Hand-over note after the customer visit

The customer is a specialist maker of cleaning machines and sells through dealers. They want an autonomous floor scrubber-dryer for supermarkets, clinics and halls, where night cleaners are hard to find. They plan 3,000 a year. Build cost should stay under 7,000 euros, so that dealers can list it near 25,000.

What it must do:
- Clean at least 1,500 m² an hour on open floor, for 3 hours on a charge.
- Carry 30 L of clean water and take back 24 L of dirty water.
- Run on 24 V and draw no more than 1,200 W.
- Pass an 800 mm doorway, turn round in a 1,200 mm aisle, and stay under 1,200 mm high at work.
- Weigh no more than 190 kg empty; dealers deliver it by van.
- Climb a 1 in 8 ramp with full tanks, and stop short of stairs.
- Keep at least 180 N on the brushes, also in dips of 10 mm.

What it must fit:
- The dealers' stock of 229 mm (9 inch) disc brushes, 44 mm high, with a steel ring in the back and a hexagon socket 46.5 mm across flats.
- The customer's charging dock, which presses on two contacts on the machine's back, one above the other, 34 mm apart, centred 460 mm over the floor, at 30 A.

People:
- Cleaners change brushes and squeegee without tools.
- A dead machine must be pushable by hand, and somebody will lean on the handle: allow 600 N downward.
- The stop button follows IEC 60947-5-5. Stopping must work even if the computer hangs.
- Dealers' technicians have ordinary hand tools.

It works indoors, on wet floors with detergent. Processes and suppliers are open.

# The design

**What the aisle and the doorway decide**

Two 229 mm brushes side by side, 232 mm between centres, scrub 461 mm. At 1.2 m/s with 50 mm of overlap that is 0.411 × 1.2 × 3,600 = 1,780 m²/h. One 460 mm disc would cover the same width, but the dealers stock 229 mm brushes, and it needs 460 mm of length where the pair needs 229. It would push the axle back by some 230 mm, and the aisle does not allow that. The pair also leaves a valley at the front in which a castor can swivel.

For the same reason the two drive wheels stand near the middle. The front contact strip lies 522 mm ahead of the axle, so the robot turns on the spot in a circle of 1,044 mm. With the axle at the rear, 250 mm behind my datum instead of 66, the circle would be 1,412 mm. The price of a middle axle is that the robot can tip back. Two fixed castors behind the axle catch it. They hang 20 mm over the floor, because the foot of an 8 degree ramp takes 100 × tan 8° = 14 mm, and they must not lift the tyres there.

If the tanks were stacked, the lower one could be opened only from the side. So they stand one behind the other on a shelf 410 mm up, both with their hatch on top. The taller one ends at 880 mm, which leaves 320 under the height limit for lid, screen and stop button. Batteries, vacuum motor and both water pumps lie below the shelf.

**Three hours from 24 V**

Vacuum 400 W, brushes 300 W, about 80 W for the wheels and 140 W for computer, sensors and pumps make 920 W. Three hours need 2.76 kWh. I take lithium iron phosphate: 25.6 V × 120 Ah × 0.9 = 2.76 kWh. Lead-acid at about 35 Wh/kg would weigh some 88 kg against 28, and break the mass limit. The left bay does not hold 120 Ah, so there is a 90 Ah battery on the left and a 30 Ah extension on the right, in parallel.

**Driving**

I size the drives at 225 kg with full tanks, on 8 degrees, a little steeper than 1 in 8: 225 × 9.81 × 0.139 × 0.085 / 2 = 13 N m a wheel, before rolling resistance. Bought hub motors with encoder and spring brake give 10.5 N m rated and 30 peak, so a ramp is a short overload. A motor, gearbox and separate wheel would add parts and width. Each 20 mm axle is clamped in a milled aluminium block. About 830 N at 32 mm from the block bends it at some 40 MPa, taken as solid; its cable bore is still to be reckoned in. A latching lever under the tail lifts both brakes through cables, for pushing.

**Keeping brushes and blades on the floor**

An actuator fixed straight to the deck would make brush force depend on its position and on every dip. Instead it pushes a slider down two guide pins onto two springs. Of its 50 mm stroke, 30 brings the brushes to the floor and 20 loads the springs. Each spring gives about 1.4 N/mm and is then 30 mm short of its free length: 83 N for both, plus about 157 N of deck weight, makes 240 N. In a 10 mm dip 213 N remain. Two parallel links, 100 mm long, keep the deck level. The self-locking actuator has 750 N against the 157 N it lifts.

With 120 N on each brush, a friction of 0.35 and a mean radius of 95 mm, a brush asks 4.0 N m; the 12:1 gear motor gives 4.5 at 270 rpm. The hub drives through a hexagon, and magnets only hold the brush up.

The squeegee is 698 mm wide, 118 mm more than the brushes on each side. It hangs on a ball under a hinged arm, swings 25 degrees each way in turns and leans 3 degrees with the floor. A second actuator with the same kind of sprung slider lowers it.

**Water and air**

The dirty water rises to an inlet 835 mm up, which takes 8.2 kPa as a solid column; the vacuum motor makes 18. That vacuum presses about 3.4 kN on each broad face of the recovery tank, so a moulded tunnel ties front to back. A float shuts the air pipe when the tank is full. A second pump returns used water through two filters, which stretches the 30 L.

**What 7,000 euros and 3,000 a year allow**

The frame is steel plate, laser-cut, folded and welded: no press tools, and 5 mm walls hold threads. The deck plate is stainless, as it lives in the spray. The covers are injection-moulded ABS. Thermoforming has cheaper tools, but every piece would need trimming and glued-in bosses. The tanks are rotationally moulded HDPE, whose moulds stay cheap for large hollow pieces. The squeegee body is die cast as a 4 mm trough; milling it would start from a 9 kg block. Tank covers are laser-cut acrylic, so the cleaner sees the level. Motors, pumps, sensors, castors and actuators are bought.

**Stopping and wiring**

Stop button, contact strips, brake lever, charging plug and two drop sensors all act on a safety relay. It cuts wheel torque and the supply of lifts, pumps and contactor without software. The drop sensors see the floor 640 mm ahead of the castor; a stop from 1.2 m/s on a wet floor should take 550.

Electronics sit ahead of the front bulkhead under a drip roof. Leads pass through grommets, with loops at both lifts and the lid. The suction hose is 750 mm long, as the lowered, swung squeegee needs 706.

**Building and servicing it**

Running gear and bumper bar go on the chassis first, then deck, squeegee arm and extension battery, then the welded frame with its vacuum motor. The battery slides in from the rear. Electrics, tanks, top plate and rear shell follow. Every lead is tested before the front shell closes. Brushes, side skirts and squeegee come last, after the lid. For a brush change the side skirt pulls off two studs; the squeegee comes off with two star knobs and the thumb screw on its hose cuff.

**Check against the brief**

- Area rate: met, 1,780 m²/h. The 3 mm gap between the brushes relies on the bristles spreading; to be tested.
- Run time: 3.0 h by the sum above, without margin; to be tested. Ageing cells will miss it, so a larger pack or a lower draw must be found. A full charge at 30 A takes about 4 h.
- Water: the clean tank holds about 30.7 L with its filters in, practically to the brim; the recovery tank about 24 L when the float shuts. Both to be tested by filling. The recovery tank's full switch ends some 18 mm under the float's level and trips about 1 L sooner; it must be shortened.
- 24 V: met. 1,200 W: the ratings add up to 1,140 W with both wheels at rated power, without the drives' losses; to be tested. Missed if it scrubs up the ramp at 1.2 m/s: 184 W a wheel make 1,208 W. The control must slow it or stop the brushes there.
- Doorway: met, 712 mm over the contact strips. Aisle: met, 1,044 mm. Height: met, about 1,071 mm at the stop button.
- Mass: met only without the ballast. The specification is 157 kg; my tally with both packs is nearer 169; to be weighed with the ballast in.
- Ramp: missed for now. The torque is there, as a short overload, but with only the recovery tank full I estimate that the nose lifts at 11.3 degrees, while an 8 degree ramp plus 0.5 m/s² asks 10.9. That is too thin; to be tested with ballast. Ballast in the nose must widen this margin and the one against tipping at the handle. Its mass is to be worked out within the 21 kg left under the limit, and so is its place, as the 9 mm between chassis and bumper hold only some 2 kg of steel. It will ask more torque and a longer stop.
- Stairs: missed beside and behind. Ahead, 640 mm are seen against 550 needed without the ballast; to be tested on wet floor with it. More drop sensors must watch the floor beside and behind the machine, for when it turns or reverses. Their range and places are to be worked out, and the safety relay needs more inputs for them.
- Brush force: met by calculation with new brushes, 213 N in a 10 mm dip. With 10 mm of wear 185 N remain; beyond that the deck hangs on its guide pins, so a wear limit must be set.
- 229 mm brushes and dock contacts: met; the hub's 46 mm hexagon enters the 46.5 mm socket, and brass strips lie at 443 and 477 mm.
- Tool-free changes: met for the brushes. The squeegee's knobs need no tool. A plain worm clamp on its hose cuff would need a screwdriver, so that clamp has a thumb screw; its reach and grip with wet hands are to be tested.
- Pushing by hand: the lever frees the wheels. If power fails at work, the self-locking lifts leave brushes and squeegee down, and they drag with some (240 + 70) × 0.35 = 110 N; to be tested.
- Handle: I estimate 270 MPa at the top plate's worst notch under 600 N, in steel of 355 MPa yield; to be tested. The same load on one end of the bar has yet to be calculated. With only the recovery tank full, 600 N on the bar, 221 mm behind the axle, also comes close to tipping the robot: 133 N m against about 142. The tail castors would catch it.
- Stop button: a bought 22 mm button to the standard. Stopping without software is wired in; to be tested.
- Hand tools: met for screws and covers. The extension battery comes out only after the rear cover, a fender, the exhaust filter and the vacuum motor, so it is a workshop job.
- Cost: not costed; parts and tools must be priced before release. Folded frame, rotationally moulded tanks, die-cast squeegee and bought drives serve it.
- Wet floors with detergent: not shown. The bare aluminium of squeegee body and brush hubs must be tried in the usual detergents, or coated.

One more weak spot: a squeegee tip that snags at the drives' peak thrust may bend the jaws that limit its swing. They need a thicker section, or the wheel driver a lower peak, to be settled first.

The model that follows has neither the ballast nor the extra drop sensors yet, and I will not release it without both.

design.py (build123d, millimetres) builds the pieces and their assembly, and ends with product, the parts list, where each made piece names the folder of its shop programs. Its other words: bodies: what moves as one, the first standing still; joins: how the copies of a body hold; joints: a tree, each at 0 in the pose drawn; stops: copies that meet at the end of a range; loops: pins that close a linkage; rolls: how it runs on the floor; springs: their two ends; cables: drawn only; order: each copy with the way it comes from, and how far; show: about six seconds of the product at work; along: threaded on before the wire is fixed; carries: the load of its use; yearly: how many are made in a year; spec: the ratings, loads, sizes and flows of such a product; drives: what moves each axis; tools: tool points with their payload. Part 1 of 6:

FILE: design.py
"""Autonomous floor scrubber-dryer with two disc brushes. It drives toward -y; its left is +x."""

import math
import re
from functools import cache

from build123d import *


SIDES = (1, -1)  # left, right
BASE = (Align.CENTER, Align.CENTER, Align.MIN)
HANG = (Align.CENTER, Align.CENTER, Align.MAX)
UP, DOWN, LEFT, RIGHT, BACK, AHEAD = (0, 0, 1), (0, 0, -1), (1, 0, 0), (-1, 0, 0), (0, 1, 0), (0, -1, 0)
FAR = 1200
CLEAR = {3: 3.4, 4: 4.5, 5: 5.5, 6: 6.6, 8: 9}  # clearance holes, ISO 273 medium
WIDE = {4: 5.2, 5: 6}  # those that lie far apart in a moulding, whose shrinkage scatters
PILOT, BOSS_D = 3.3, 8.5  # for 4.2 screws in plastics
LEAD_IN = 0.5
TIGHT, SOFT_FIT = 0.1, 1.03  # a press fit in plastics; how much larger than its seat a rubber part is
SEAL_LIP = 2.2  # of a grommet, on each side of its wall

# Body: rows of (z, half width, front, rear, fullness of the oval)
HULL = [(100, 320, -385, 314, 1.85), (600, 298, -327, 283, 2.13), (1050, 235, -233, 252, 2.0)]
HULL_LEAD = 8  # each half reaches its full width this far past the seam, which gives it draft there
FRONT_WALL, SHELL_WALL, COVER_WALL, SEAM = 4.5, 4, 3, 0.6
EDGE_LEAN = 4  # the lean of notches and open ends, across which a mould shuts steel on steel
HEM_Z = 190  # lower edge of the shells, over the lidar slot
DIAGONAL = [(-203, 150), (-181, 283), (-120, 443), (-10, 593), (120, 730), (320, 850)]  # (y, z) of the seam between shells and panels
RIM_Z, RIM_TILT, RIM_BAND = 946, 16, 9
RIM = Plane(Location((0, 0, RIM_Z), (RIM_TILT, 0, 0)))
MOUTH, MOUTH_LEAD = (242, -266, 246, 2.05), 13  # opening in the rim, in plan; its lead leans the steel that shuts there
PANEL = [(145, 150), (121, 375, 900), (92, 581, 22)]  # half of the sunk front panel, (x, z, corner radius)
PANEL_BEVEL, PANEL_DEPTHS, PANEL_GROOVE = 17, (2.5, 12, 14), 2
BROW_EDGE = [(77, 747, 45), (122, 858, 50), (190, 884), (190, 935)]  # half of the brow where it meets the shell
BROW_CREST = [(62, 815, 26), (108, 856, 60), (160, 892), (160, 935)]
BROW_RISE, BROW_BEVEL = 30, 12
BROW_COVE = 125  # half the length over which its crest is rounded inside
VISOR = (0, 249, -286, 268, 2.07), (-40, 290, -338, 300, 2.07)  # the brow's upper face, in the rim's frame
BROW_SLOT, BROW_FLARE, BROW_FLARE_AT = (72, 24, 8), (104, 50, 18), (-325, 778)  # the slot's roof; how it opens, at (y, z) before the brow
FLOOR_EYE_AT, FLOOR_EYE_TILT, FLOOR_WINDOW = (0, -294, 797), 60, (66, 16)  # a depth camera looks down through that roof, and sees the floor from 0.5 to 1.6 m ahead
LENS_D, LENS_Y, LENS_Z = 17, -305, 761
BROW_BOSS_X, BROW_BOSS_Z = 45, 852
SHELL_BOSSES, SHELL_PEG, PEG = [(224, 290), (224, 410)], (174, 640), (16, 11)  # (x, z); the hollow peg's outside and core
REAR_PULL = RIM_TILT + 1  # the rear shell leaves its mould at this slope, which gives its rim draft
REAR_SEAT, REAR_BOSS_X, REAR_BOSS_TAB = Plane(Location((0, 131, 785), (REAR_PULL, 0, 0))), 226, (26, 18)  # its two bosses are screwed to tabs of the walls; a tab's height and reach
RESTS, REST_FOOT = [(0, 794, 50), (0, 606, 72), (74, 205, 80)], (15, 10)  # (y, z, length) of the posts that back the covers' free edges
PANEL_WELLS, PANEL_POST = [(-171, 214), (-18, 558)], 55  # (y, z)
HOSE_BAY = [(-70, 170), (-62, 258, 80), (2, 419, 150), (28, 500, 150), (32, 590, 20), (80, 588, 20), (86, 440, 200), (40, 290, 150), (24, 232, 14), (-4, 222, 8), (-4, 170)]  # (y, z)
BAY_SEAM = [(2, 150), (2, 216, 8), (30, 226, 16), (46, 288, 150), (92, 439, 200), (86, 760)]  # where the left panel meets the rear cover
HOSE_FLOOR = Plane(Location((296, 0, 250), (0, 88, 0)))
DRAIN_D, DRAIN_PORT = 26, (-26, 238)  # corrugated drain hose; (y, z) where it leaves the panel
DRAIN_RUN = [(2, 276), (18, 315), (50, 415), (61, 492), (60, 534)]  # (y, z) along the bay's floor
DRAIN_CLIPS = (1, 2, 3)  # places of the run that have a clip
COVER_WELLS = [(150, 435), (150, 575)]  # (x, z)
DOCK_Y, DOCK_Z, DOCK_BAY, DOCK_PITCH, CONTACT = 278, 460, (150, 76), 34, (124, 16, 3)  # charging strips on the back
CONTACT_SLEEVE, CONTACT_WASHER, CONTACT_SPRING = (5.3, 10, SHELL_WALL), (5.3, 15, 1.2), (5.3, 11, 1.2)  # bore, outside, height: the strips are clamped on brass, not on the cover
CHARGE_BAY = (302, 42, 274, 560, 2)  # trough in the right flank, which runs out upward and rearward: x, y, lowest and highest z, draft
CHARGE_Z, CHARGE_FLAP, CHARGE_D = 306, (40, 46, 4), 28  # the hand charger's socket in it
REAR_EYES, REAR_EYE = [(268, 640), (254, 880)], (64, 20)  # (y, z) of the rear and docking cameras' windows

# Lid: rows in its own frame, which lies in its top face
LID_Z, LID_TILT, LID_WALL, LID_MID = 1021, 12, 3.5, -12
LID = Plane(Location((0, 0, LID_Z), (LID_TILT, 0, 0)))
LID_ROWS = [(0, 190, -226, 188, 2.1), (-14, 207, -241, 205, 2.1), (-96, 226, -276, 213, 2.1)]
BEZEL, BEZEL_Y, BEZEL_H, WINDOW = (268, 182), -16, 5, (240, 154)
PAD, PAD_Y, PAD_T = (104, 58), -160, 1
STOP_Y, STOP_WELL, STOP_SINK, STOP_HOLE, STOP_RING = 136, 46, 17, 22.3, 70  # 22 mm button, IEC 60947-5-5
GRIP, GRIP_Y, GRIP_WALL = [(52, -75, 26), (59, -28, 11)], -205, 2  # half of the finger pocket, (x, z, corner radius)
SCREEN, SCREEN_EARS, SCREEN_SEAT = (250, 164), (292, 110), -19
HINGE_X, HINGE_W, HINGE_PITCH, HINGE_LEAF, HINGE_Z, HINGE_SCREW_Z, HINGE_ROWS = 55, 60, 36, 5, 28, 10, (40, 65)  # in the rim's frame
LID_RIB_T, LID_RIB_Z, LID_RIB_Y, LID_RIB_DRAFT = 2, -24, 100, 0.55  # ribs tie the hinges' bosses to the rear wall and to a cross rib: their root, their lower edge, its place
LID_GUSSET = (165, 195, -60, 30)  # between these x the cross rib's edge sweeps down each side wall, toward this z, on this radius
LID_OPENS = 80
RING_ROWS = [(2, 238, -273, 253, 2.05), (-7, 226, -264, 228, 2.05), (-7, 196, -236, 200, 2.05)]  # light ring, in the rim's frame
RING_POSTS = [(206, -12), (100, -217), (128, 164)]

# Handlebar, in the rim's frame
HANDLE, HANDLE_Z, HANDLE_TUBE = [(220, 154), (274, 202, 55), (182, 290, 125)], -29, (25, 2, 6)  # half its line; tube's side, wall, corner
STEM_X, STEM_D, STEM_NECK, STEM_HOLE = 55, 22, 18, (8, 20, 25)
STEM_WASHER = (2, 0.4)  # of rubber, between a stem's shoulder and the shell: its thickness and squeeze
STEM_SHOULDER = SHELL_WALL + STEM_WASHER[0] - STEM_WASHER[1]

# Bumper and skirts
SKIRT_WALL, SKIRT_DRAFT = (52, 339, -439, 352, 2.22), 2.5
CREASE_Z, BUMPER_CROWN = 120, (152, 315, -376, 320, 2.05)
SKIRT_RISER = (188, 316, -374, 306, 1.95)
BUMPER_SEAM, UPSTAND_HALF = -250, 226
SCOOP_ENDS = (66, 78), (73, 80)  # degrees from the front between which foot and top of the side skirt's riser swing out
SKIRT_SEAM = [(2, 52), (0, 62), (-36, 126), (-41, 200)]  # (y, z)
FENDER_HEM = [*SKIRT_SEAM[::-1], (60, 52), (120, 84), (215, 120), (400, 124)]  # behind the wheel it rises over the squeegee's tip, when that is raised, swung and leaning
FENDER_NOTCH = [(-60, 129), (0, 121, 3), (28, 86, 6), (28, 68, 5), (-60, 68)]  # (y, z); the fingers reach the skirt's edge through it, over the fender's toe
FENDER_SHOULDER, FENDER_GAP = 172, 112
BUMPER_SCREWS = [(86, -317), (182, -282)]
SKIRT_STUDS, FENDER_WELLS = [(253, -158), (282, -55)], [(253, 169), (160, 238)]  # each side skirt pulls off two studs sideways, for changing a brush
PAN_SHOULDERS = {5: (7, 11, 2.7, 7), 6: (8, 13, 3.1, 9)}  # DIN 923, by thread: shoulder, head, its height, thread's length
STUD_D, STUD_NECK, STUD_ARM, STUD_SLIT = PAN_SHOULDERS[5][0], 6.3, (10, 6.5), 1.5  # the snap's gap; its arms' reach each way, and their outer edge
EYE_AT, EYE_TURN, EYE_TILT, EYE_WINDOW = (133, -372, 127), 24, 44, (70, 22)  # depth cameras in the bumper
EYE, EYE_PITCH, EYE_BRACKET_T = (90, 25, 25), 45, 2
AIR_HOLES, AIR_HOLE_D, AIR_HOLE_Z = (-38, 78), 5, 62  # for the strips' tubes, in bumper and skirts; degrees from the front
STRIP_OUT, STRIP_H, FRONT_STRIP, SIDE_STRIP = 17, 15, (-47.5, 47.5), (49.5, 89.5)  # contact strips; degrees from the front
HOOP, HOOP_Z, HOOP_BAR = [(292, -224), (281, -251, 200), (175, -429, 290)], 81, (30, 8)  # half the line of the steel bar behind them, which ends ahead of the way to the brushes
HOOP_ALONG, HOOP_ARM, HOOP_BOLTS = 300, (30, 115, 58), (72, 100)  # its arms, along the bar from its middle; where an arm's web starts and ends, and its depth
SIDE_ARM_AT, SIDE_ARM_TURN = (329, -57), 3  # a like arm backs each side skirt behind that way

# Chassis and frame
CHASSIS_Z, CHASSIS_T, WALL_T, SHELF_T, FRAME_T = 128, 12, 5, 6, 4  # the last is that of links, forks and brackets
CHASSIS_TOP = CHASSIS_Z + CHASSIS_T
ARCH_X, ARCH_FRONT, ARCH_REAR = 213, -17, 149  # chassis and walls' feet leave this room for each wheel
ARM_SLOT_X = 39  # the squeegee's arm rises into this slot when the robot tips back onto its tail castors
CHASSIS = [(54, -384, 8), (62, -364, 8), (192, -304, 40), (255, -222, 60), (296, -100, 30), (296, ARCH_FRONT, 6), (ARCH_X, ARCH_FRONT, 6), (ARCH_X, ARCH_REAR, 6), (270, ARCH_REAR, 6), (266, 186, 20), (174, 254, 15), (140, 254, 10), (126, 240, 10), (ARM_SLOT_X, 240, 8), (ARM_SLOT_X, 120, 8)]
DECK_HATCH, WHEEL_GLAND, NOSE_GLAND = (384, 120), (-55, 75), (60, -242)
WALL_X, FOOT_X, FOOT_BOLTS = 206, 241, [(229, -195), (229, -80), (229, 178)]
BULKHEAD_Y, REAR_PLATE_Y, SHELF_Z = -222, 200, 410  # their faces toward the tanks
BULKHEAD_FACE, REAR_PLATE_FACE, WALL_FACE, SHELF_FACE = BULKHEAD_Y - WALL_T, REAR_PLATE_Y + WALL_T, WALL_X + WALL_T, SHELF_Z - SHELF_T
BULKHEAD_EARS = [corner for x, z in SHELL_BOSSES for corner in ((WALL_FACE, z - 30, 10), (x + 10, z - 15, 8), (x + 10, z + 15, 8), (WALL_FACE, z + 30, 10))]
BULKHEAD = [(WALL_FACE, CHASSIS_TOP), *BULKHEAD_EARS, (WALL_FACE, 560, 40), (188, 660, 40), (142, 790, 10)]
ROOF, ROOF_T, ROOF_FLANGE, ROOF_SCREW = [(36, -72, 10), (136, -14, 10), (136, 0)], 2, 22, (110, 779)  # over the electrics: half its outline, up its slope
BULKHEAD_GLANDS, GLAND_D = [(48, 330), (130, 330), (182, 170)], 40
HORN_SPAN, HORN_TOP, HORN_SCREWS = (104, 134), 942, [(119, 904), (119, 926)]  # two horns of the rear plate rise past the inlet, and carry the top plate next to the handlebar
REAR_PLATE = [(208, SHELF_Z), (208, 470, 20), (176, 600, 100), (HORN_SPAN[1], 880, 100), (HORN_SPAN[1], HORN_TOP, 5), (HORN_SPAN[0], HORN_TOP, 5), (HORN_SPAN[0], 600, 30)]
WALL_WINDOW = (-120, 339, 150, 116, 20)  # y, z, length, height, corner radius: the way in to the brush deck
TOP_PLATE_Z, TOP_PLATE_T, FRONT_TAB, REAR_TAB = -44, 6, -272, 231  # in the rim's frame
TOP_PLATE = [(150, -232, 120), (238, -100, 200), (238, 60, 120), (165, 175, 60)]
TOP_HATCH = [(60, -240, 20), (183, -140, 40), (183, 118, 40), (120, 152, 30)]  # both tank covers lift straight out through it
TOP_FLANGE, TOP_SCREWS = (-72, 50), [(227, -52), (227, 30)]
KEY_SWITCH_Y, KEY_SWITCH_D = 176, 19  # the main switch, under the lid
LID_GLAND_X, LID_GLAND_D = 40, 20  # beside it, for the lid's cables
NECK_AT, NECK_D, NECK_DROP, NECK_TONGUE = (-165, -36), 28, 34, 40  # the detergent is poured in here, under the lid; its outlet lies so far below the plate
BROW_SEAT = RIM.from_local_coords((0, FRONT_TAB, TOP_PLATE_Z + TOP_PLATE_T)).Y - 2 * TOP_PLATE_T
PANEL_SEAT = WALL_FACE + PANEL_POST

# Running gear
WHEEL_D, WHEEL_W, WHEEL_X, AXLE_Y = 170, 50, 244, 66  # the robot stands on these two and the nose castor alone
AXLE_D, AXLE_FLAT, AXLE_X, AXLE_BLOCK, AXLE_BOLTS, AXLE_CAP_T = 20, 8, 187, (50, 64), (24, 42), 10
CASTOR_Y, CASTOR_D, CASTOR_TRAIL, CASTOR_PLATE, CASTOR_BOLTS = -335, 100, 38, (85, 100, 3), (60, 80)
TAIL_AT, TAIL_D, TAIL_H = (170, 166), 80, 108  # fixed castors against tipping back; they hang 20 over the floor, so that they take no weight off the tyres, even at the foot of an 8 degree ramp
RELEASE_AT, RELEASE_L, RELEASE_SWING, RELEASE_SCREWS = (80, 180), 90, 45, [(20, -34)]  # the lever under the tail that frees both brakes, for pushing; it ends ahead of the squeegee's knobs

# Brush deck, drawn raised
BRUSH_D, BRUSH_H, BRUSH_X, BRUSH_Y, DECK_LIFT = 229, 44, 116, -160, 30
DECK_R, DECK_WAIST, DECK_Z, DECK_T, NOZZLE_X = 115.5, (35, 80), 96, 6, 175  # it roofs both brushes; its waist's angle and radius
SPLASH_T, SPLASH_HEM, SPLASH_GAP = 2, 4, 80  # its rubber skirt ends so far over the bristles' tips, and is open at the back between these x
GEARBOX_D, GEARBOX_PILOT, GEARBOX_BOLTS, SHAFT_D, KEY, KEYWAY = 96, 50, 54, 16, (5, 16), 2.3  # key DIN 6885
HUB_D, HUB_FLANGE, HUB_NECK, HUB_HEX, HUB_SPIGOT, HUB_SEAT = 80, 10, (36, 19), 46, 14, (26, -6)
HUB_TIP, BRUSH_FLARE = 42, 54  # the hexagon's cone and the brush's mouth centre a brush that lies 6 off, when the deck is lowered onto it; the magnets snap it on as the hub turns
MAGNET, MAGNET_STUD, MAGNET_R, MAGNET_TURNS = (13, 4.5), (3, 10), 32, (30, 150, 270)
FORK_W, PIN_D, BUSH = 60, 10, (12, 18, 1)  # forks of all lift pivots; bush outside, flange, flange thickness
LINK_L, LINK_NOSE, LINK_GAP, LINK_PITCH = 100, 13, 63, 65
TOWER_Y, POST_Z = -126, 184
LINK_ANGLE = math.degrees(math.asin(DECK_LIFT / 2 / LINK_L))
POST_Y, TOWER_Z = TOWER_Y + LINK_L * math.cos(math.radians(LINK_ANGLE)), POST_Z + DECK_LIFT / 2
CHEEK_FOOT, CHEEK_SCREWS = (52, 24), (47, 30)  # its length and reach; the screws' x and pitch
CLEVIS, CLEVIS_L, CLEVIS_RISE, CLEVIS_PITCH, CLEVIS_PIN = 30, 54, 21, 38, 6  # channel 30 x 30 x 4
DECK_RAM_Y, ARM_RAM_Y, RAM_SHORTEST, RAM_STROKE = -176, 200, 185, 50  # both lifts run from end switch to end switch
SLIDER_L, GUIDE_PITCH, GUIDE_POST, GUIDE_PINS = 66, 44, 35, (45, 55)  # each actuator pushes a slider down two pins, onto two springs: the deck's, the squeegee's
DECK_SPRING, ARM_SPRING = (1.8, 19, 13, 85), (1.6, 19, 12, 95)  # wire, outside, coils, free length: with the weights, 240 N on the brushes and 70 N on the blades

# Squeegee, in its place on the floor; the product has it raised by ARM_RAISE about the arm's pivot
ARM_PIVOT, ARM_RAISE, ARM_Z, ARM_END, HANGER_BOLTS = (70, 102), 6, 75, 297, (46, 94)
SWING_Y, SWING, SWING_PLATE_T, SWING_STOP_R = 245, 25, 5, 40
SWING_JAW, SLOT_SPARE = (56, 21), 3  # length and height of the two jaws that end the swing on the arm's cheeks; the screw's slot runs so many degrees farther
ROLL, SWING_BALL, SWING_BALL_Z, SWING_FLANGE, SWING_BOLT_X, SWING_PIN_L = 3, (17, 10), 87, (52, 26, 5), 18, 30  # it hangs on a ball, and leans so far with the floor
STOP_WASHER, STOP_SLOT, STOP_PLAY = (8.4, 16, 1.6), 8.6, 0.35  # the stop screw holds the plate between two washers, and only sets the blades' angle
SPRING_Y, SPRING_Z, SPRING_POST = (125, 195), 50, (4, 30)
SPRING_D, SPRING_WIRE, SPRING_COILS, SPRING_FREE = 10, 1.4, 27, 52  # it centres the raised squeegee, whose weight drags on a stop washer
FRONT_ARC, REAR_ARC = (314, 1100), (354, 740)  # (y at the middle, radius) of the blades' seats
BAR_HALF, BAR_Z, BAR_TOP, BAR_WALL, BAR_RIBS, KNOB_X, PORT_D = 318, 24, 57, 4, (62, 150, 232), 62, 32
PORT_H, SUCTION_D = 28, 38  # the spigot for the hose's cuff; the hose has a 32 mm bore
BLADE_HALF, BLADE_H, BLADE_T, BAND_HALF, BAND_T, BAND_SCREW_Z = 349, 53, 3, 247, 1.5, 38
CAP_SPAN, CAP_WALL, CAP_Z, CAP_SCREW_X = (250, 336), 2.5, 22, 280
ROLLER_D, ROLLER_W, ROLLER_X, ROLLER_Y, BLADE_GIVE = 41, 15.6, 112, 272, 3  # the blades bend so far before the rollers bear
ROLLER_Z = ROLLER_D / 2 + BLADE_GIVE

# Tanks and what stands in them
TANK_HALF, TANK_WALL, TANK_EDGE, TANK_DRAFT, BEAD = 203, 6, 12, 0.5, (24, 29, 22, 16)  # the bead's half width, depth and radii
CLEAN_TANK = (-218, 8, 828, 70, 28)  # front, rear, top; front and rear corner radius
DIRTY_TANK = (12, 196, 880, 28, 90)
TANK_TOPS = CLEAN_TANK[2], DIRTY_TANK[2]
TIE, TIE_Z, TIE_DRAFT = (190, 30), 655, 1.5  # a moulded tunnel joins its front and back, against the vacuum
SUMP_Z, SUMP_STEP, SUMP_R = 378, (135, 155), 18  # its floor steps down to the drain between these x
HATCH_Y, HATCH, COVER, COVER_T, COVER_KNOB_X = (-95, 83), (270, 100), (326, 134), 10, 150
HATCH_R, COVER_R, GASKET_W, GASKET_T, COVER_GAP, INSERT_D = 40, 66, 8, 8, 5, 9  # the inserts' collars keep the gap
STRAINERS, STRAINER_D, STRAINER_SEAL = [(-105, -105), (-52, 60)], 20, (2, 0.4)  # its thickness and squeeze
PROBES, PROBE_D, PROBE_L, FILLER_AT, FILLER_D = [(-52, -120), (0, 83)], 12, (400, 100), (-102, -95), 50
CARTRIDGES, CARTRIDGE_D, RETURN_AT, RETURN_D = [(8, -95), (92, -95)], 70, (-58, -75), 10  # the return's hole vents the clean tank too
SPILL_TRAY, SPILL_WALL, SPILL_STEP = [(60, -217, 20), (181, -122, 40), (181, 124, 40), (119, 156, 30)], 2.5, 9  # half its outline at its rim, inside the top plate's hatch; the y of its step
SPILL_NOTCH, SPILL_RIM = (-142, -46, 14), (866, TOP_PLATE_Z + 4)  # round the detergent's neck: x, front and rear; its rim's least z, and its z in the rim's frame
SPILL_SCREWS, SPILL_GLAND = [(55, -176), (150, 32)], (-67, 857)  # in each tank's top; (y, z) where the return hose and the probes' leads pass its sides
SPILL_DRAIN, SPILL_HOSE_D, SPILL_SPIGOT = (0, 0), 20, (16, 25)  # what misses a tank runs down a hose in the clean tank's bead, to the floor
DRAINS, DRAIN_SPIGOT, DRAIN_SEAL_D = [(-48, 446), (58, 407)], 20, 28  # (y, z) in each tank's left end
INLET_X, INLET_Z = 80, 835
VACUUM_AT, VACUUM_BOLT_R, PIPE_D, PIPE_WALL, PIPE_TOP, PIPE_SEAL_D = (-132, 100), 72, 32, 2, 838, 40
RETURN_BEND, CAGE, FLOAT_D, FLOAT_REST = 24, (39, 44, 90), 36, 16  # the pipe's mouth faces down, over the float's cage (inside, outside, length), whose floor has such a hole
VACUUM_TURN, HORN, EXHAUST_BEND = 152, (-40, 36, 80), 26  # it blows to the rear, and down through the chassis; its outlet's z, diameter and reach
BAFFLE_D, BAFFLE_T, BAFFLE_GAP, BAFFLE_EAR = 56, 2, 15, (32, -32)  # a plate under the outlet spreads that air along the chassis' underside, away from the wet floor; the swing plate's jaw passes beside it
BATTERY_W, BATTERY_H, BATTERY_X = 140, 230, 132  # of the battery, on the left, and of its extension, on the right ahead of the vacuum motor
BATTERY_SPANS = [(-102, 202), (-94, 26)]  # their fronts and rears; each slides out to the rear, with the rear cover and its fender off, the extension after the exhaust filter and the vacuum motor
STRAP_X, STRAP_W, STRAP_T, STRAP_FOOT, TRAY_T, TRAY_HOOK_W = (86, -BATTERY_X), 40, 3, 36, 2, 100
STRAP_PAD, STRAP_PAD_Y, STRAP_GAP = (36, 15, 4), -12, 2.8  # a foam pad under each hold down's lip is squeezed to this gap

# Units on the bulkhead, as (x, z, width, height, depth), and on the side walls, as (side, y, z, length, height, depth)
UNIT_FOOT = 4
FRONT_UNITS = {
    "Contactor": (-125, 225, 64, 50, 55),
    "Fuse block": (120, 225, 110, 56, 36),
    "Safety relay": (0, 410, 50, 80, 60),
    "Wheel driver": (-120, 430, 140, 96, 32),
    "Cleaning driver": (120, 430, 140, 96, 32),
    "Converter": (135, 565, 66, 60, 32),
    "Router": (-140, 565, 44, 60, 24),
    "Computer": (0, 680, 190, 110, 46),
}
TOP, BOTTOM = 1, -1
SOCKET_ROWS = {  # (edge, tier), where a unit has not one row along each edge; every socket has 49 or more free before it, for its plug
    "Safety relay": [(TOP, 0), (TOP, 1), (BOTTOM, 0), (BOTTOM, 1)],
    "Wheel driver": [(BOTTOM, 0)],
    "Cleaning driver": [(BOTTOM, 0)],
    "Computer": [(TOP, 0), (TOP, 1)],
}
SIDE_UNITS = {
    "Feed pump": (-1, 128, 290, 52, 130, 46),
    "Recycling pump": (1, 128, 290, 52, 130, 46),
    "Feed valve": (-1, -20, 252, 44, 56, 40),
    "Dosing unit": (-1, 74, 555, 100, 170, 42),
    "Drain valve": (1, 5, 238, 136, 50, 40),
    "Pressure switch": (-1, -150, 470, 30, 36, 22),
    "Speaker": (1, -130, 500, 44, 44, 24),
}
BOARD, BOARD_R, BOARD_AT, BOARD_HOLES, BOARD_POST = (160, 100, 1.6), 3, (0, 555), (150, 90), 10
PLUG_ROWS = [  # the board's upper and lower row of plugs, from the robot's right to its left
    ["Charger", "Clean probe", "Recovery probe", "Relay status", "LED strip", "Computer", "Drivers", "Battery", "Supply"],
    ["Dosing unit", "Feed pump", "Feed valve", "Contactor", "Safety relay", "Arm actuator", "Deck actuator", "Drain valve", "Recycling pump"],
]
PLUG_PITCH, PLUG_Y = 16, 38
PLUGS = {name: ((k - (len(row) - 1) / 2) * PLUG_PITCH, s * PLUG_Y) for row, s in zip(PLUG_ROWS, SIDES) for k, name in enumerate(row)}
LIDAR_Y, LIDAR_Z, LIDAR_BOLTS, LIDAR_BRACKET_T, LIDAR_SCREWS = -320, 236, 44, 3, [(20, 272)]
DROP_AT, DROP_TURN, DROP_TILT = (50, -300, 202), 15, 17  # the drop sensors look out through the lidar's slot, over its beam, and meet the floor 640 ahead of the castor; a stop from 1.2 m/s on a wet floor takes 550
DROP_SENSOR, DROP_SCREWS = (42, 22, 14), (12, 34)


def sin(a):
    return math.sin(math.radians(a))


def cos(a):
    return math.cos(math.radians(a))


def tan(a):
    return math.tan(math.radians(a))


def both(places):
    """Each place on the left, then its twin on the right."""
    return [(s * p[0], *p[1:]) for p in places for s in SIDES]


def whole(half):
    """A symmetric outline from its +x half, which runs upward."""
    return [*half, *[(-p[0], *p[1:]) for p in reversed(half)]]


def oblong(length, width, radius=None, at=(0, 0)):
    """Corners of a rounded rectangle; without a radius, of a slot."""
    r = width / 2 if radius is None else radius
    return [(at[0] + i * length / 2, at[1] + j * width / 2, r) for i, j in ((1, -1), (1, 1), (-1, 1), (-1, -1))]


def corners(points):
    """Each corner (x, y, radius) of a closed outline as place, way in, way out and radius."""
    spots = [Vector(*p[:2]) for p in points]
    for k, (p, here) in enumerate(zip(points, spots)):
        yield here, (here - spots[k - 1]).normalized(), (spots[(k + 1) % len(spots)] - here).normalized(), sum(p[2:])


def grown(points, by):
    """The outline moved outward."""
    hand = math.copysign(1, sum(a[0] * b[1] - a[1] * b[0] for a, b in zip(points, points[1:] + points[:1])))
    out = []
    for here, a, b, r in corners(points):
        mitre = Vector(a.Y + b.Y, -a.X - b.X) * (hand * by / (1 + a.dot(b)))
        out.append((here.X + mitre.X, here.Y + mitre.Y, max(r + by * hand * math.copysign(1, a.cross(b).Z), 0.5) if r else 0))
    return out


def strokes(points):
    """The lines and corner arcs of an outline, in order."""
    turns, edges = [], []
    for here, a, b, r in corners(points):
        half = a.get_angle(b) / 2
        turns.append((here - a * r * tan(half), here + (b - a).normalized() * (r / cos(half) - r) if r else None, here + b * r * tan(half)))
    for (start, crown, end), (ahead, _, _) in zip(turns, turns[1:] + turns[:1]):
        if crown is not None:
            edges.append(Edge.make_three_point_arc(start, crown, end))
        if (ahead - end).length > 1e-4:
            edges.append(Edge.make_line(end, ahead))
    return edges


def outline(points):
    return Face(Wire(strokes(points)))


def prism(plane, points, start, end, draft=0):
    """The outline drawn along the plane's normal. With draft it is true to size in the plane and widens along the normal."""
    if not draft:
        return Solid.extrude(plane.offset(start) * outline(points), plane.z_dir * (end - start))
    return Solid.make_loft([plane.offset(h) * Wire(strokes(grown(points, h * tan(draft)))) for h in (start, end)], ruled=True)


def across(points):
    """An outline in (y, z), drawn right across the robot."""
    return prism(Plane.YZ, points, -FAR / 2, FAR / 2)


def on_front(y, z=0, x=0):
    """An upright plane that faces forward."""
    return Plane((x, y, z), (1, 0, 0), (0, -1, 0))


def on_back(y, z=0, x=0):
    """An upright plane that faces rearward."""
    return Plane((x, y, z), (-1, 0, 0), (0, 1, 0))


def slab(plane, start, end):
    return prism(plane, oblong(2 * FAR, 2 * FAR, 0), start, end)


def pin(at, way, d, length, draft=0):
    """A round pin from a place; with draft it widens on its way."""
    plane = Plane(at, z_dir=way)
    return Solid.make_cone(d / 2, d / 2 + length * tan(draft), length, plane) if draft else Solid.make_cylinder(d / 2, length, plane)


def well(at, way, d, inset, wall, length=120, draft=1):
    """The pocket for a screw head, whose floor seats at this place, as it is inset from the outside."""
    return pin(Vector(at) + Vector(way) * (wall - inset), way, d + 2 * inset, length, draft)


def turned(points):
    """The solid of a half section in (radius, z)."""
    return Solid.revolve(Plane.XZ * outline(points), 360, Axis.Z)


def hexagon(across_flats, start, end):
    r = across_flats / 2 / cos(30)
    return prism(Plane.XY, [(r * cos(a), r * sin(a)) for a in range(0, 360, 60)], start, end)


def on_oval(row, turn, mid=0):
    """The place on a row's oval, so many degrees from the front toward the left."""
    z, half, front, rear, full = row
    bulge = lambda v: math.copysign(abs(round(v, 12)) ** (2 / full), v)
    return Vector(half * bulge(sin(turn)), mid - (mid - front if cos(turn) > 0 else rear - mid) * bulge(cos(turn)), z)


def oval(row, mid=0, steps=14):
    """A row's outline: its front and rear halves, which meet at its full width."""
    halves = []
    for start, way in ((-90, -1), (90, 1)):
        spots = [on_oval(row, start + 180 * k / steps, mid) for k in range(steps + 1)]
        pace = 1.02 * (spots[1] - spots[0]).length
        halves.append(Edge.make_spline(spots, [(0, way * pace, 0), (0, -way * pace, 0)], parameters=list(range(steps + 1)), scale=False))
    return Wire(halves)


def shrunk(row, by):
    return row[0], row[1] - by, row[2] + by, row[3] - by, row[4]


def tiers(rows, mid=0):
    """A solid that runs straight from each row's oval to the next."""
    return Solid.make_loft([oval(row, mid) for row in rows], ruled=True)


def beyond(a, b, z):
    """The row at height z on the straight run through two rows."""
    return [p + (q - p) * (z - a[0]) / (b[0] - a[0]) for p, q in zip(a, b)]


def reach(row, turn):
    """How far a row's oval lies from the upright axis, so many degrees from the front."""
    _, half, front, rear, full = row
    return (abs(sin(turn) / half) ** full + abs(cos(turn) / (front if cos(turn) > 0 else rear)) ** full) ** (-1 / full)


def swept(profile, inset, first, last, step):
    """A sector round the upright axis, through the (reach, z, corner radius) outlines that profile gives for each direction."""
    count = round((last - first) / step)
    turns = [first - inset / 8 + (last - first + inset / 4) * k / count for k in range(count + 1)]
    return Solid.make_loft([Plane((0, 0, 0), (sin(t), -cos(t), 0), (-cos(t), -sin(t), 0)) * Wire(strokes(grown(profile(t), -inset))) for t in turns])


@cache
def hull(inset, half=-1, sunk=(0, 0, 0)):
    """The body's solid for its front (-1) or rear (1) half."""
    rows = [shrunk(row, 1.02 * inset + more) for row, more in zip(HULL, sunk)]
    return Solid.make_loft([oval(row, -half * HULL_LEAD) for row in rows])


@cache
def hull_front(x, z):
    """The y of the body's front at that place."""
    return min(p.Y for p, _ in hull(0).find_intersection_points(Axis((x, -FAR, z), (0, 1, 0))))


def draped(*rings):
    """A solid through outlines in (x, z) that are laid on the body's front, each (outline, height over it), and run on straight to both sides."""
    def ring(points, depth):
        spots = [[e.position_at(k / 4) for k in range(5)] for e in strokes(points)]
        return Wire([Edge.make_spline([(p.X, depth(p.X, p.Y), p.Y) for p in run], parameters=list(range(5))) for run in spots])

    laid = [ring(points, lambda x, z: hull_front(round(abs(x), 2), round(z, 2)) - (height(z) if callable(height) else height)) for points, height in rings]
    return Solid.make_loft([ring(grown(rings[0][0], 4), lambda x, z: -440), *laid, ring(grown(rings[-1][0], -3), lambda x, z: -130)], ruled=True)


def over_diagonal(gap):
    seam = Edge.make_spline([(y - gap * 0.8, z + gap * 0.6) for y, z in DIAGONAL])
    ends = [seam.end_point(), (400, DIAGONAL[-1][1] + 40), (400, FAR), (-500, FAR), (-500, 0), seam.start_point()]
    return Solid.extrude(Plane.YZ.offset(-FAR / 2) * Face(Wire([seam, *Wire.make_polygon(ends, close=False).edges()])), (FAR, 0, 0))


def shell(form, wall, trim):
    """A moulding of even wall: its form, less the form inset by the wall, within its trim."""
    with BuildPart() as part:
        add(form(0), clean=False)
        add(form(wall), mode=Mode.SUBTRACT, clean=False)
        add(trim, mode=Mode.INTERSECT, clean=False)
    return part.part


def creases(solid, hollow=True):
    """The edges at which its faces meet at more than 30 degrees, in a hollow or on a ridge."""
    sides = {}
    for face in solid.faces():
        for edge in face.edges():
            sides.setdefault(edge, []).append((face.normal_at(edge @ 0.5), edge % 0.5))
    return ShapeList(edge for edge, ((normal, way), *others) in sides.items() if any(normal.cross(other).dot(way) * (-1 if hollow else 1) > sin(30) for other, _ in others))


def coved(moulding, wall):
    """Its inside corners rounded with a third of the wall; more would sink the outside. The floors of screw wells stay flat, for the heads."""
    is_seat = lambda edge: edge.geom_type == GeomType.CIRCLE and edge.is_closed and edge.radius < STEM_D
    return moulding.fillet(wall / 3, [edge for edge in creases(moulding) if not is_seat(edge)])


def boss(form, wall, at, way, length=70, d=BOSS_D, core=PILOT):
    """A cored screw boss from its seat to the inside of a moulding."""
    return (pin(at, way, d, length, 0.55) & form(wall / 2)) - (pin(Vector(at) - Vector(way), way, core, length, -0.5) & form(wall * 0.8))


def fold(plane, leg, t=FRAME_T, angle=90):
    """A flange bent up at a radius of one thickness from a sheet whose upper face is this plane and whose edge is its x axis.
    leg: its outline (along the edge, beyond the bend), which starts and ends at the bend."""
    x0, x1 = leg[0][0], leg[-1][0]
    edge = Face(Wire.make_polygon([(x0, 0, 0), (x1, 0, 0), (x1, 0, -t), (x0, 0, -t)]))
    blade = Plane((0, t * sin(angle), t - t * cos(angle)), LEFT, (0, -sin(angle), cos(angle)))
    return plane * Solid.revolve(edge, angle, Axis((0, 0, t), LEFT)).fuse(prism(blade, leg, -t, 0))


def edging(points, panel, lip=5, t=2):
    """A rubber U round an opening in a panel that lies between z = 0 and -panel."""
    lips = [prism(Plane.XY, grown(points, out), *span) for out, span in ((lip, (0, t)), (0, (-panel, 0)), (t, (-panel - t, -panel)))]
    return lips[0].fuse(*lips[1:]) - prism(Plane.XY, grown(points, -t), -panel - t, t)


def channel(width, cheek, t=FRAME_T):
    """A U that stands on z = 0, so wide outside across x. cheek: its sides' outline in (y, z), which starts and ends at the bends."""
    flat, (y0, y1) = width / 2 - 2 * t, (cheek[0][0], cheek[-1][0])
    web = prism(Plane.XY, [(flat, y0), (flat, y1), (-flat, y1), (-flat, y0)], 0, t)
    return web.fuse(*[fold(Plane((s * flat, 0, t), (0, -s, 0), UP), [(-s * p[0], p[1] - 2 * t, *p[2:]) for p in cheek], t) for s in SIDES])


def grid(dx, dy, at=(0, 0)):
    return [(at[0] + i * dx / 2, at[1] + j * dy / 2) for i in SIDES for j in SIDES]


def facing(place, way):
    """The place of a screw, nut or plug whose own z points this way."""
    return Plane(place, z_dir=way).location


# ---------------------------------------------------------------- Shells


def panel_depth(z):
    return PANEL_DEPTHS[0] + (PANEL_DEPTHS[1] - PANEL_DEPTHS[0]) * (z - HULL[0][0]) / (HULL[1][0] - HULL[0][0])


@cache
def front_shell_form(inset):
    edge = whole(PANEL)
    bevel = draped((grown(edge, 1.6 * PANEL_BEVEL), lambda z: 0.6 * panel_depth(z) - inset), (grown(edge, -0.6 * PANEL_BEVEL), lambda z: -1.6 * panel_depth(z) - inset))
    return hull(inset) - (bevel - hull(inset, -1, PANEL_DEPTHS))


def front_shell_hem():
    """Front and rear shell part at the body's full width."""
    return over_diagonal(SEAM) & across([(-500, HEM_Z - 4), (-SEAM, HEM_Z + 3), (-SEAM, FAR), (-500, FAR)])


@cache
def front_shell_trim():
    edge = whole(BROW_EDGE)
    notch = draped((grown(edge, 1.6 * BROW_BEVEL), 2), (grown(edge, SEAM), -2.6))
    return (front_shell_hem() & slab(RIM, -FAR, -RIM_BAND - SEAM)) - notch


def make_front_shell():
    groove = prism(Plane.XZ, grown(whole(PANEL), -0.6), 200, 420) - prism(Plane.XZ, grown(whole(PANEL), -0.6 - PANEL_GROOVE), 190, 430)
    with BuildPart() as part:
        add(shell(front_shell_form, FRONT_WALL, front_shell_trim()), clean=False)
        add(groove - hull(1.2, -1, PANEL_DEPTHS), mode=Mode.SUBTRACT, clean=False)  # seam round the sunk panel
        add([boss(hull, FRONT_WALL, (x, BULKHEAD_FACE, z), AHEAD) for x, z in both(SHELL_BOSSES)], clean=False)
        add([boss(hull, FRONT_WALL, (x, BULKHEAD_Y, z), AHEAD, 70, *PEG) for x, z in both([SHELL_PEG])], clean=False)  # pegs in the bulkhead
    return part.part


def mouth(half):
    return Solid.extrude(Face(oval((800, *MOUTH), -half * MOUTH_LEAD)), (0, 0, 300))


def floor_eye_plane():
    """The roof of the brow's slot, which faces the floor ahead."""
    return Plane(FLOOR_EYE_AT, RIGHT, (0, -cos(FLOOR_EYE_TILT), -sin(FLOOR_EYE_TILT)))


@cache
def brow_form(inset):
    visor = RIM * tiers([(z - 1.2 * inset, *beyond(*VISOR, z)[1:]) for z in (-140, 12)])
    cheeks = draped((grown(whole(BROW_CREST), -0.7 * inset), BROW_RISE - 0.7 * inset), (grown(whole(BROW_EDGE), -1 - 0.7 * inset), -1 - 0.9 * inset))
    roof = Plane(floor_eye_plane().offset(-inset).origin, LEFT, floor_eye_plane().z_dir)
    slot = Solid.make_loft([roof * Wire(strokes(grown(oblong(*BROW_SLOT), 0.9 * inset))), on_front(*BROW_FLARE_AT) * Wire(strokes(grown(oblong(*BROW_FLARE), 1.2 * inset)))], ruled=True)
    shield = visor & cheeks
    if inset == COVER_WALL:  # the crest is rounded inside, as far as it stands clear of the body
        middle = slab(Plane.YZ, -BROW_COVE, BROW_COVE)
        crest = shield & middle
        shield = (shield - middle).fuse(crest.fillet(inset / 2, creases(crest, False).sort_by(Axis.Y)[:1]))
    return (hull(inset).fuse(shield) - slot) & slab(RIM, -300, -inset)


@cache
def brow_trim():
    shield = prism(Plane.XZ.offset(290), grown(whole(BROW_EDGE), -0.2), -130, 130, 1)
    return slab(RIM, -RIM_BAND, 200).fuse(shield) & slab(Plane.XZ, SEAM, 500)


def make_brow():
    skin = shell(brow_form, COVER_WALL, brow_trim())
    corners = [edge for edge in creases(skin) if abs(edge.center().X) < BROW_FLARE[0] / 2]  # under the rim, and round the slot
    with BuildPart() as part:
        add(skin.fillet(COVER_WALL / 2, corners), clean=False)
        add(mouth(-1) & slab(RIM, -6, 6), mode=Mode.SUBTRACT, clean=False)
        add([boss(brow_form, COVER_WALL, (s * BROW_BOSS_X, BROW_SEAT, BROW_BOSS_Z), AHEAD) for s in SIDES], clean=False)
        add(pin((0, LENS_Y + 25, LENS_Z), AHEAD, LENS_D, 50), mode=Mode.SUBTRACT, clean=False)
        add(Solid.extrude(Pos(0, -2, 0) * (floor_eye_plane() * outline(oblong(*FLOOR_WINDOW))), (0, 10, 0)), mode=Mode.SUBTRACT, clean=False)
    return part.part


def eye_recess(y, z, inset):
    return prism(on_back(y - inset, z), grown(oblong(*REAR_EYE), 6 + 0.7 * inset), 0, 40, 25)


@cache
def rear_shell_form(inset):
    seats = [well(RIM.from_local_coords((s * STEM_X, REAR_TAB, HANDLE_Z)), RIM.y_dir, STEM_D + 1, inset, SHELL_WALL, draft=3) for s in SIDES]
    return (hull(inset, 1) & slab(RIM, -FAR, -inset)).cut(*seats, eye_recess(*REAR_EYES[1], inset))


@cache
def rear_shell_trim():
    return over_diagonal(SEAM) & slab(Plane.XZ, -500, -SEAM)


def rear_shell_moulding():
    with BuildPart() as part:
        add(coved(shell(rear_shell_form, SHELL_WALL, rear_shell_trim()), SHELL_WALL), clean=False)
        add(mouth(1) & slab(RIM, -6, 6), mode=Mode.SUBTRACT, clean=False)
        add(Solid.extrude(on_back(*REAR_EYES[1]).offset(1) * outline(oblong(*REAR_EYE)), RIM.y_dir * -7), mode=Mode.SUBTRACT, clean=False)
        add([boss(rear_shell_form, SHELL_WALL, REAR_SEAT.from_local_coords((s * REAR_BOSS_X, 0, 0)), REAR_SEAT.y_dir, d=8) for s in SIDES], clean=False)
    return part.part

def make_rear_shell():
    with BuildPart() as part:
        add(rear_shell_moulding(), clean=False)
        add([RIM * pin((s * STEM_X, REAR_TAB - 1, HANDLE_Z), BACK, STEM_NECK + 0.5, SHELL_WALL + 2) for s in SIDES], mode=Mode.SUBTRACT, clean=False)
    return part.part


@cache
def side_panel_form(inset, bay=False):
    form = hull(inset).cut(*[well((PANEL_SEAT, y, z), LEFT, 11, inset, COVER_WALL) for y, z in PANEL_WELLS])
    if bay:  # the drain hose lies in it
        form -= prism(Plane.YZ.offset(HOSE_FLOOR.origin.X), grown(HOSE_BAY, inset - 2), -40, 50, 3) & slab(HOSE_FLOOR, -inset, 100)
    return form


def before_bay_seam(gap):
    return [(-260, BAY_SEAM[0][1]), *[(y + gap, *rest) for y, *rest in BAY_SEAM], (-260, BAY_SEAM[-1][1])]


@cache
def side_panel_trim(bay=False):
    trim = across(before_bay_seam(-SEAM) if bay else [(-260, 0), (-SEAM, 0), (-SEAM, 700), (-260, 700)])
    return (trim - over_diagonal(-SEAM)) & prism(Plane.XZ, [(200, HEM_Z), (400, HEM_Z), (400, FAR), (200, FAR)], -FAR, FAR)


def side_panel(bay):
    with BuildPart() as part:
        add(coved(shell(lambda inset: side_panel_form(inset, bay), COVER_WALL, side_panel_trim(bay)), COVER_WALL), clean=False)
        add([pin((PANEL_SEAT - 1, y, z), LEFT, CLEAR[5], COVER_WALL + 2) for y, z in PANEL_WELLS], mode=Mode.SUBTRACT, clean=False)
    return part.part


def on_bay_floor(y, z, height=0):
    floor = HOSE_FLOOR.offset(height)
    return Axis((0, y, z), LEFT).intersect(floor)


def clip_planes():
    """Each hose clip's plane on the bay's floor: x along the hose, y toward the clip's foot."""
    return [Plane(on_bay_floor(*DRAIN_RUN[k]), on_bay_floor(*DRAIN_RUN[k + 1]) - on_bay_floor(*DRAIN_RUN[k - 1]), HOSE_FLOOR.z_dir) for k in DRAIN_CLIPS]


def clip_feet(height=0):
    return [plane.location * Pos(0, DRAIN_D / 2 + 8, height) for plane in clip_planes()]


def make_left_panel():
    with BuildPart() as part:
        add(side_panel(True), clean=False)
        add(pin((270, *DRAIN_PORT), LEFT, DRAIN_D + 8, 30), mode=Mode.SUBTRACT, clean=False)
        add([pin(at.position - Vector(6, 0, 0.2), LEFT, CLEAR[5], 8) for at in clip_feet()], mode=Mode.SUBTRACT, clean=False)
    return part.part


def make_right_panel():
    with BuildPart() as part:
        add(side_panel(False), clean=False)
        mirror(about=Plane.YZ, mode=Mode.REPLACE)
    return part.part


@cache
def rear_cover_form(inset):
    seats = [well((x, REAR_PLATE_FACE, z), BACK, 12, inset, SHELL_WALL) for x, z in both(COVER_WELLS)]
    dock = prism(on_back(DOCK_Y - inset, DOCK_Z), grown(oblong(*DOCK_BAY, 14), 0.8 * inset), 0, 40, 15)
    x, y, low, high, draft = CHARGE_BAY
    bay = prism(on_back(y - inset), grown([(x, low, 6), (400, low, 6), (400, high, 6), (x, high, 6)], inset * (1 - tan(draft))), 0, 90, draft)
    return hull(inset, 1).cut(*seats, dock, bay, eye_recess(*REAR_EYES[0], inset))


def charge_seat():
    """The trough's floor, at the charging socket's middle."""
    x, y, *_, draft = CHARGE_BAY
    back = CHARGE_FLAP[0] / 2 + SHELL_WALL
    return Plane((back * tan(draft) - x, y + back, CHARGE_Z), (-sin(draft), -cos(draft), 0), (-cos(draft), sin(draft), 0))


@cache
def rear_cover_trim():
    behind = across([(SEAM, HEM_Z + 3), (400, HEM_Z - 1), (400, 900), (SEAM, 900)])
    return behind - over_diagonal(-SEAM) - prism(Plane.YZ, before_bay_seam(SEAM), 200, 400)


def rear_cover_moulding():
    with BuildPart() as part:
        add(coved(shell(rear_cover_form, SHELL_WALL, rear_cover_trim()), SHELL_WALL), clean=False)
        add([pin((x, REAR_PLATE_FACE - 1, z), BACK, CLEAR[5], SHELL_WALL + 2) for x, z in both(COVER_WELLS)], mode=Mode.SUBTRACT, clean=False)
        with BuildSketch(on_back(DOCK_Y, DOCK_Z)):
            with GridLocations(CONTACT[0] - CONTACT[1], DOCK_PITCH, 2, 2):
                Circle(CONTACT_SLEEVE[1] / 2 + 0.1)
        extrude(amount=-SHELL_WALL, mode=Mode.SUBTRACT, clean=False)
        add(prism(on_back(*REAR_EYES[0]), oblong(*REAR_EYE), -SHELL_WALL - 1, 1), mode=Mode.SUBTRACT, clean=False)
    return part.part


def make_rear_cover():
    with BuildPart() as part:
        add(rear_cover_moulding(), clean=False)
        add(charge_seat() * pin((0, 0, 1), DOWN, CHARGE_D + 1, SHELL_WALL + 2), mode=Mode.SUBTRACT, clean=False)
    return part.part


# ---------------------------------------------------------------- Lid, in its own frame


@cache
def lid_form(inset):
    top, shoulder, foot = LID_ROWS
    drum = tiers([shrunk(beyond(shoulder, foot, -115 - inset), inset), shrunk((shoulder[0] - inset / 2, *shoulder[1:]), 0.9 * inset), shrunk((-inset, *top[1:]), 0.4 * inset)], LID_MID)
    bezel = prism(Plane.XY.offset(BEZEL_H - inset), grown(oblong(*BEZEL, 12, (0, BEZEL_Y)), -0.3 * inset), -BEZEL_H - 2, 0, -54)
    return drum.fuse(bezel) - pin((0, STOP_Y, -STOP_SINK - inset), UP, STOP_WELL - 1 + 2 * inset, 30, 1.5)


def lid_trim():
    return LID.location.inverse() * slab(RIM, RING_ROWS[1][0], 200)


def grip_plug(inset):
    """The finger pocket's outside, which seats in the lid's front wall."""
    return prism(Plane.XZ.offset(260), grown(whole(GRIP), GRIP_WALL - inset), -260 - GRIP_Y - GRIP_WALL + inset, 60, 2)


def hinge_axis():
    """Where the lid's hinge line crosses its middle."""
    return LID.to_local_coords(RIM.from_local_coords((0, REAR_TAB + HINGE_LEAF / 2, HINGE_Z)))


def hinge_seats():
    return [hinge_axis() + Vector(s * HINGE_X + k * HINGE_PITCH / 2, -row, HINGE_LEAF / 2) for s in SIDES for k in SIDES for row in HINGE_ROWS]


def hinge_notches():
    return [prism(Plane.XY.offset(hinge_axis().Z + HINGE_LEAF / 2 + 1), oblong(HINGE_W + 2, 50, 0.5, (s * HINGE_X, hinge_axis().Y - 10)), -70, 0, -EDGE_LEAN) for s in SIDES]


def screen_seats():
    return [Vector(x, y, SCREEN_SEAT) for x, y in grid(*SCREEN_EARS, (0, BEZEL_Y))]


def lid_ribs():
    """They take the hinges' moment from the bosses into the lid's walls."""
    start, end, low, radius = LID_GUSSET
    section = whole([(LID_RIB_T / 2 + (z + LID_WALL) * tan(LID_RIB_DRAFT), z) for z in (low - 10, 0)])
    with BuildPart() as part:
        add(prism(Plane.YZ.shift_origin((0, LID_RIB_Y, 0)), section, -FAR / 2, FAR / 2))
        add([prism(on_back(LID_RIB_Y, x=x), section, 0, FAR / 2) for x, _ in hinge_screws()])
        add(prism(Plane.XZ, whole([(start, LID_RIB_Z, radius), (end, low), (end, 1)]), -FAR, FAR), mode=Mode.INTERSECT)
        add(lid_form(LID_WALL / 2), mode=Mode.INTERSECT, clean=False)
    return part.part


def make_lid():
    with BuildPart() as part:
        add([shell(lid_form, LID_WALL, lid_trim()), lid_ribs()], clean=False)
        add(coved(part.part, LID_WALL), mode=Mode.REPLACE, clean=False)
        add([pin(at, UP, BOSS_D - PILOT, 40) & lid_form(0.65 * LID_WALL) for at in hinge_seats()], mode=Mode.SUBTRACT, clean=False)  # the ribs end in the bosses' walls
        add(prism(Plane.XY.offset(BEZEL_H), oblong(*WINDOW, 6, (0, BEZEL_Y + 2)), -LID_WALL - 1, 1, 5), mode=Mode.SUBTRACT, clean=False)
        add(prism(Plane.XY, oblong(PAD[0] + 0.6, PAD[1] + 0.6, at=(0, PAD_Y)), -PAD_T, 1), mode=Mode.SUBTRACT, clean=False)
        add(pin((0, STOP_Y, -STOP_SINK + 1), DOWN, STOP_HOLE, LID_WALL + 2), mode=Mode.SUBTRACT, clean=False)
        add(grip_plug(-0.1), mode=Mode.SUBTRACT, clean=False)
        add(hinge_notches(), mode=Mode.SUBTRACT, clean=False)
        add([boss(lid_form, LID_WALL, at, UP, 40) for at in screen_seats() + hinge_seats()], clean=False)
    return part.part


def lid_drum():
    """The lid's wall, run on above and below."""
    return tiers([shrunk(beyond(*LID_ROWS[1:], z), -0.3) for z in (-130, 30)], LID_MID)


def make_grip_pocket():
    with BuildPart() as part:
        add(grip_plug(0))
        fillet(part.faces().sort_by(Axis.Y)[-1].edges(), 1.5 * GRIP_WALL)
        add(grip_plug(GRIP_WALL), mode=Mode.SUBTRACT)
        fillet(creases(part.part), GRIP_WALL / 2)
        add(lid_drum(), mode=Mode.INTERSECT, clean=False)
    return part.part


@cache
def light_ring_form(inset):
    """The room over the ring's upper face, deepened by the inset."""
    edge, foot, _ = RING_ROWS
    dish = tiers([(z - inset, *beyond(foot, edge, z)[1:]) for z in (foot[0], 6 + inset)])
    return dish.fuse(*[well((x, y, TOP_PLATE_Z), UP, 9, inset, COVER_WALL, 38) for x, y in both(RING_POSTS)])


def light_ring_trim():
    edge, _, inner = RING_ROWS
    return Solid.extrude(Face(oval((-60, *edge[1:]))), (0, 0, 60)) - Solid.extrude(Face(oval((-70, *inner[1:]))), (0, 0, 80))


def make_light_ring():
    with BuildPart() as part:
        add(light_ring_form(COVER_WALL), clean=False)
        add(light_ring_form(0), mode=Mode.SUBTRACT, clean=False)
        add(light_ring_trim(), mode=Mode.INTERSECT, clean=False)
        add([pin((x, y, TOP_PLATE_Z - 1), UP, WIDE[4], COVER_WALL + 2) for x, y in both(RING_POSTS)], mode=Mode.SUBTRACT, clean=False)
        add([prism(Plane.XY, oblong(HINGE_W + 3, TOP_PLATE_T + 2, 1, (s * HINGE_X, REAR_TAB - TOP_PLATE_T / 2)), -12, 0) for s in SIDES], mode=Mode.SUBTRACT, clean=False)
    return part.part


# ---------------------------------------------------------------- Bumper and skirts


def eye_plane(side):
    """The floor of a camera's recess in the bumper."""
    x, y, z = EYE_AT
    return Plane((side * x, y, z), (cos(EYE_TURN), side * sin(EYE_TURN), 0), (side * sin(EYE_TURN) * cos(EYE_TILT), -cos(EYE_TURN) * cos(EYE_TILT), sin(EYE_TILT)))


def skirt_wall(turn, z, radius=0):
    return reach(SKIRT_WALL, turn) - (z - SKIRT_WALL[0]) * tan(SKIRT_DRAFT), z, radius


def air_hole(turn):
    return Plane(Vector(sin(turn), -cos(turn), 0) * skirt_wall(turn, AIR_HOLE_Z)[0] + Vector(0, 0, AIR_HOLE_Z), z_dir=(sin(turn), -cos(turn), 0))


def with_air_hole(moulding, turn):
    """Drilled after moulding."""
    with BuildPart() as part:
        add(moulding, clean=False)
        add(air_hole(turn) * pin((0, 0, 3), DOWN, AIR_HOLE_D, 10), mode=Mode.SUBTRACT, clean=False)
    return part.part


def bumper_profile(turn):
    return [(200, 35), skirt_wall(turn, 35), skirt_wall(turn, CREASE_Z, 6), (reach(BUMPER_CROWN, turn), BUMPER_CROWN[0], 16), (200, BUMPER_CROWN[0])]


@cache
def bumper_form(inset):
    eyes = [prism(eye_plane(s).offset(-inset), grown(oblong(*EYE_WINDOW), 3 + 0.4 * inset), 0, 24, 48) for s in SIDES]
    return swept(bumper_profile, inset, -60, 60, 7.5).cut(*eyes)


def bumper_trim():
    return across([(-500, SKIRT_WALL[0]), (BUMPER_SEAM - SEAM, SKIRT_WALL[0]), (BUMPER_SEAM - SEAM, 230), (-500, 230)])


def bumper_moulding():
    upstand = prism(Plane.XY.offset(BUMPER_CROWN[0]), oblong(2 * UPSTAND_HALF, 2.8, 1, (0, BUMPER_SEAM - 4)), -1, SKIRT_RISER[0] - BUMPER_CROWN[0] - 1, -0.7)  # back of the lidar slot
    with BuildPart() as part:
        add(coved(shell(bumper_form, COVER_WALL, bumper_trim()).fuse(upstand), COVER_WALL), clean=False)
        add([Solid.extrude(Pos(0, 0, 2) * (eye_plane(s) * outline(oblong(*EYE_WINDOW))), (0, 0, -8)) for s in SIDES], mode=Mode.SUBTRACT, clean=False)
        add([pin((x, y, CHASSIS_TOP), UP, 10.5, BUMPER_CROWN[0] - CHASSIS_TOP - 1, 1) for x, y in both(BUMPER_SCREWS)], clean=False)
        add([pin((x, y, BUMPER_CROWN[0] + 1), DOWN, WIDE[5], 15, 0.7) for x, y in both(BUMPER_SCREWS)], mode=Mode.SUBTRACT, clean=False)
    return part.part


def make_bumper():
    return with_air_hole(bumper_moulding(), AIR_HOLES[0])


def side_skirt_profile(turn):
    foot, top = (0.5 - 0.5 * cos(180 * min(max((turn - a) / (b - a), 0), 1)) for a, b in SCOOP_ENDS)
    riser, wall = reach(SKIRT_RISER, turn), skirt_wall(turn, BUMPER_CROWN[0])[0]
    return [(200, 35), skirt_wall(turn, 35), skirt_wall(turn, CREASE_Z, 6), (riser + (wall - 4 - riser) * foot, BUMPER_CROWN[0], 5), (riser - 1.5 + (wall - 4 - riser) * top, SKIRT_RISER[0], 4.5), (200, SKIRT_RISER[0])]


@cache
def side_skirt_form(inset):
    """A trough, open inboard, reaches down to each stud."""
    length, half = STUD_ARM[0] + 3, STUD_ARM[1] + STUD_SLIT + 1
    troughs = [prism(Plane.XY.offset(CHASSIS_TOP + COVER_WALL - inset), grown(oblong(4 * length, 2 * half, 4, (x - length, y)), inset), 0, 60, 1) for x, y in SKIRT_STUDS]
    return swept(side_skirt_profile, inset, 36, 96, 2.5).cut(*troughs)


def side_skirt_plan():
    """What lies outboard of the skirt's inner edge."""
    (front, y), (rear, _) = [(x - STUD_ARM[0], y) for x, y in SKIRT_STUDS]
    return prism(Plane.XY.offset(CHASSIS_TOP), [(226, -300), (400, -300), (400, 20), (rear, 20), (rear, y + 60), (front, y + 20), (front, y - 20), (226, y - 45)], -100, 80, -EDGE_LEAN)


def side_skirt_trim():
    return across([(BUMPER_SEAM + SEAM, SKIRT_WALL[0]), *[(y - SEAM, z) for y, z in SKIRT_SEAM], (BUMPER_SEAM + SEAM, 200)]) & side_skirt_plan()


@cache
def skirt_moulding():
    (arm, edge), skin = STUD_ARM, shell(side_skirt_form, COVER_WALL, side_skirt_trim())
    roots = creases(skin).filter_by_position(Axis.Z, SKIRT_RISER[0] - COVER_WALL - 0.5, SKIRT_RISER[0] - COVER_WALL + 0.5)  # of the troughs
    with BuildPart() as part:
        add(skin.fillet(COVER_WALL / 2, roots), clean=False)
        with BuildSketch(Plane.XY.offset(CHASSIS_TOP - 1)):  # two arms in each trough's floor snap round the stud
            with Locations(SKIRT_STUDS):
                Circle(STUD_D / 2 + 0.05)
                Polygon((0, STUD_NECK / 2), (-3, STUD_NECK / 2), (-arm - 1, edge - 1), (-arm - 1, 1 - edge), (-3, -STUD_NECK / 2), (0, -STUD_NECK / 2), align=None)
                Rectangle(arm, STUD_D - 3, align=(Align.MIN, Align.CENTER))
                with GridLocations(0, 2 * edge + STUD_SLIT, 1, 2):
                    Rectangle(2 * arm + 1, STUD_SLIT)
        extrude(amount=COVER_WALL + 2, mode=Mode.SUBTRACT, clean=False)
    return part.part


def make_left_skirt():
    return with_air_hole(skirt_moulding(), AIR_HOLES[1])


def make_right_skirt():
    with BuildPart() as part:
        add(make_left_skirt(), clean=False)
        mirror(about=Plane.YZ, mode=Mode.REPLACE)
    return part.part


def fender_profile(turn):
    return [(200, 35), skirt_wall(turn, 35), skirt_wall(turn, FENDER_SHOULDER, 18), (reach(SKIRT_RISER, turn) - 2, SKIRT_RISER[0], 12), (200, SKIRT_RISER[0])]


@cache
def fender_form(inset):
    return swept(fender_profile, inset, 76, 166, 7.5).cut(*[well((x, y, CHASSIS_TOP), UP, 11, inset, COVER_WALL) for x, y in FENDER_WELLS])
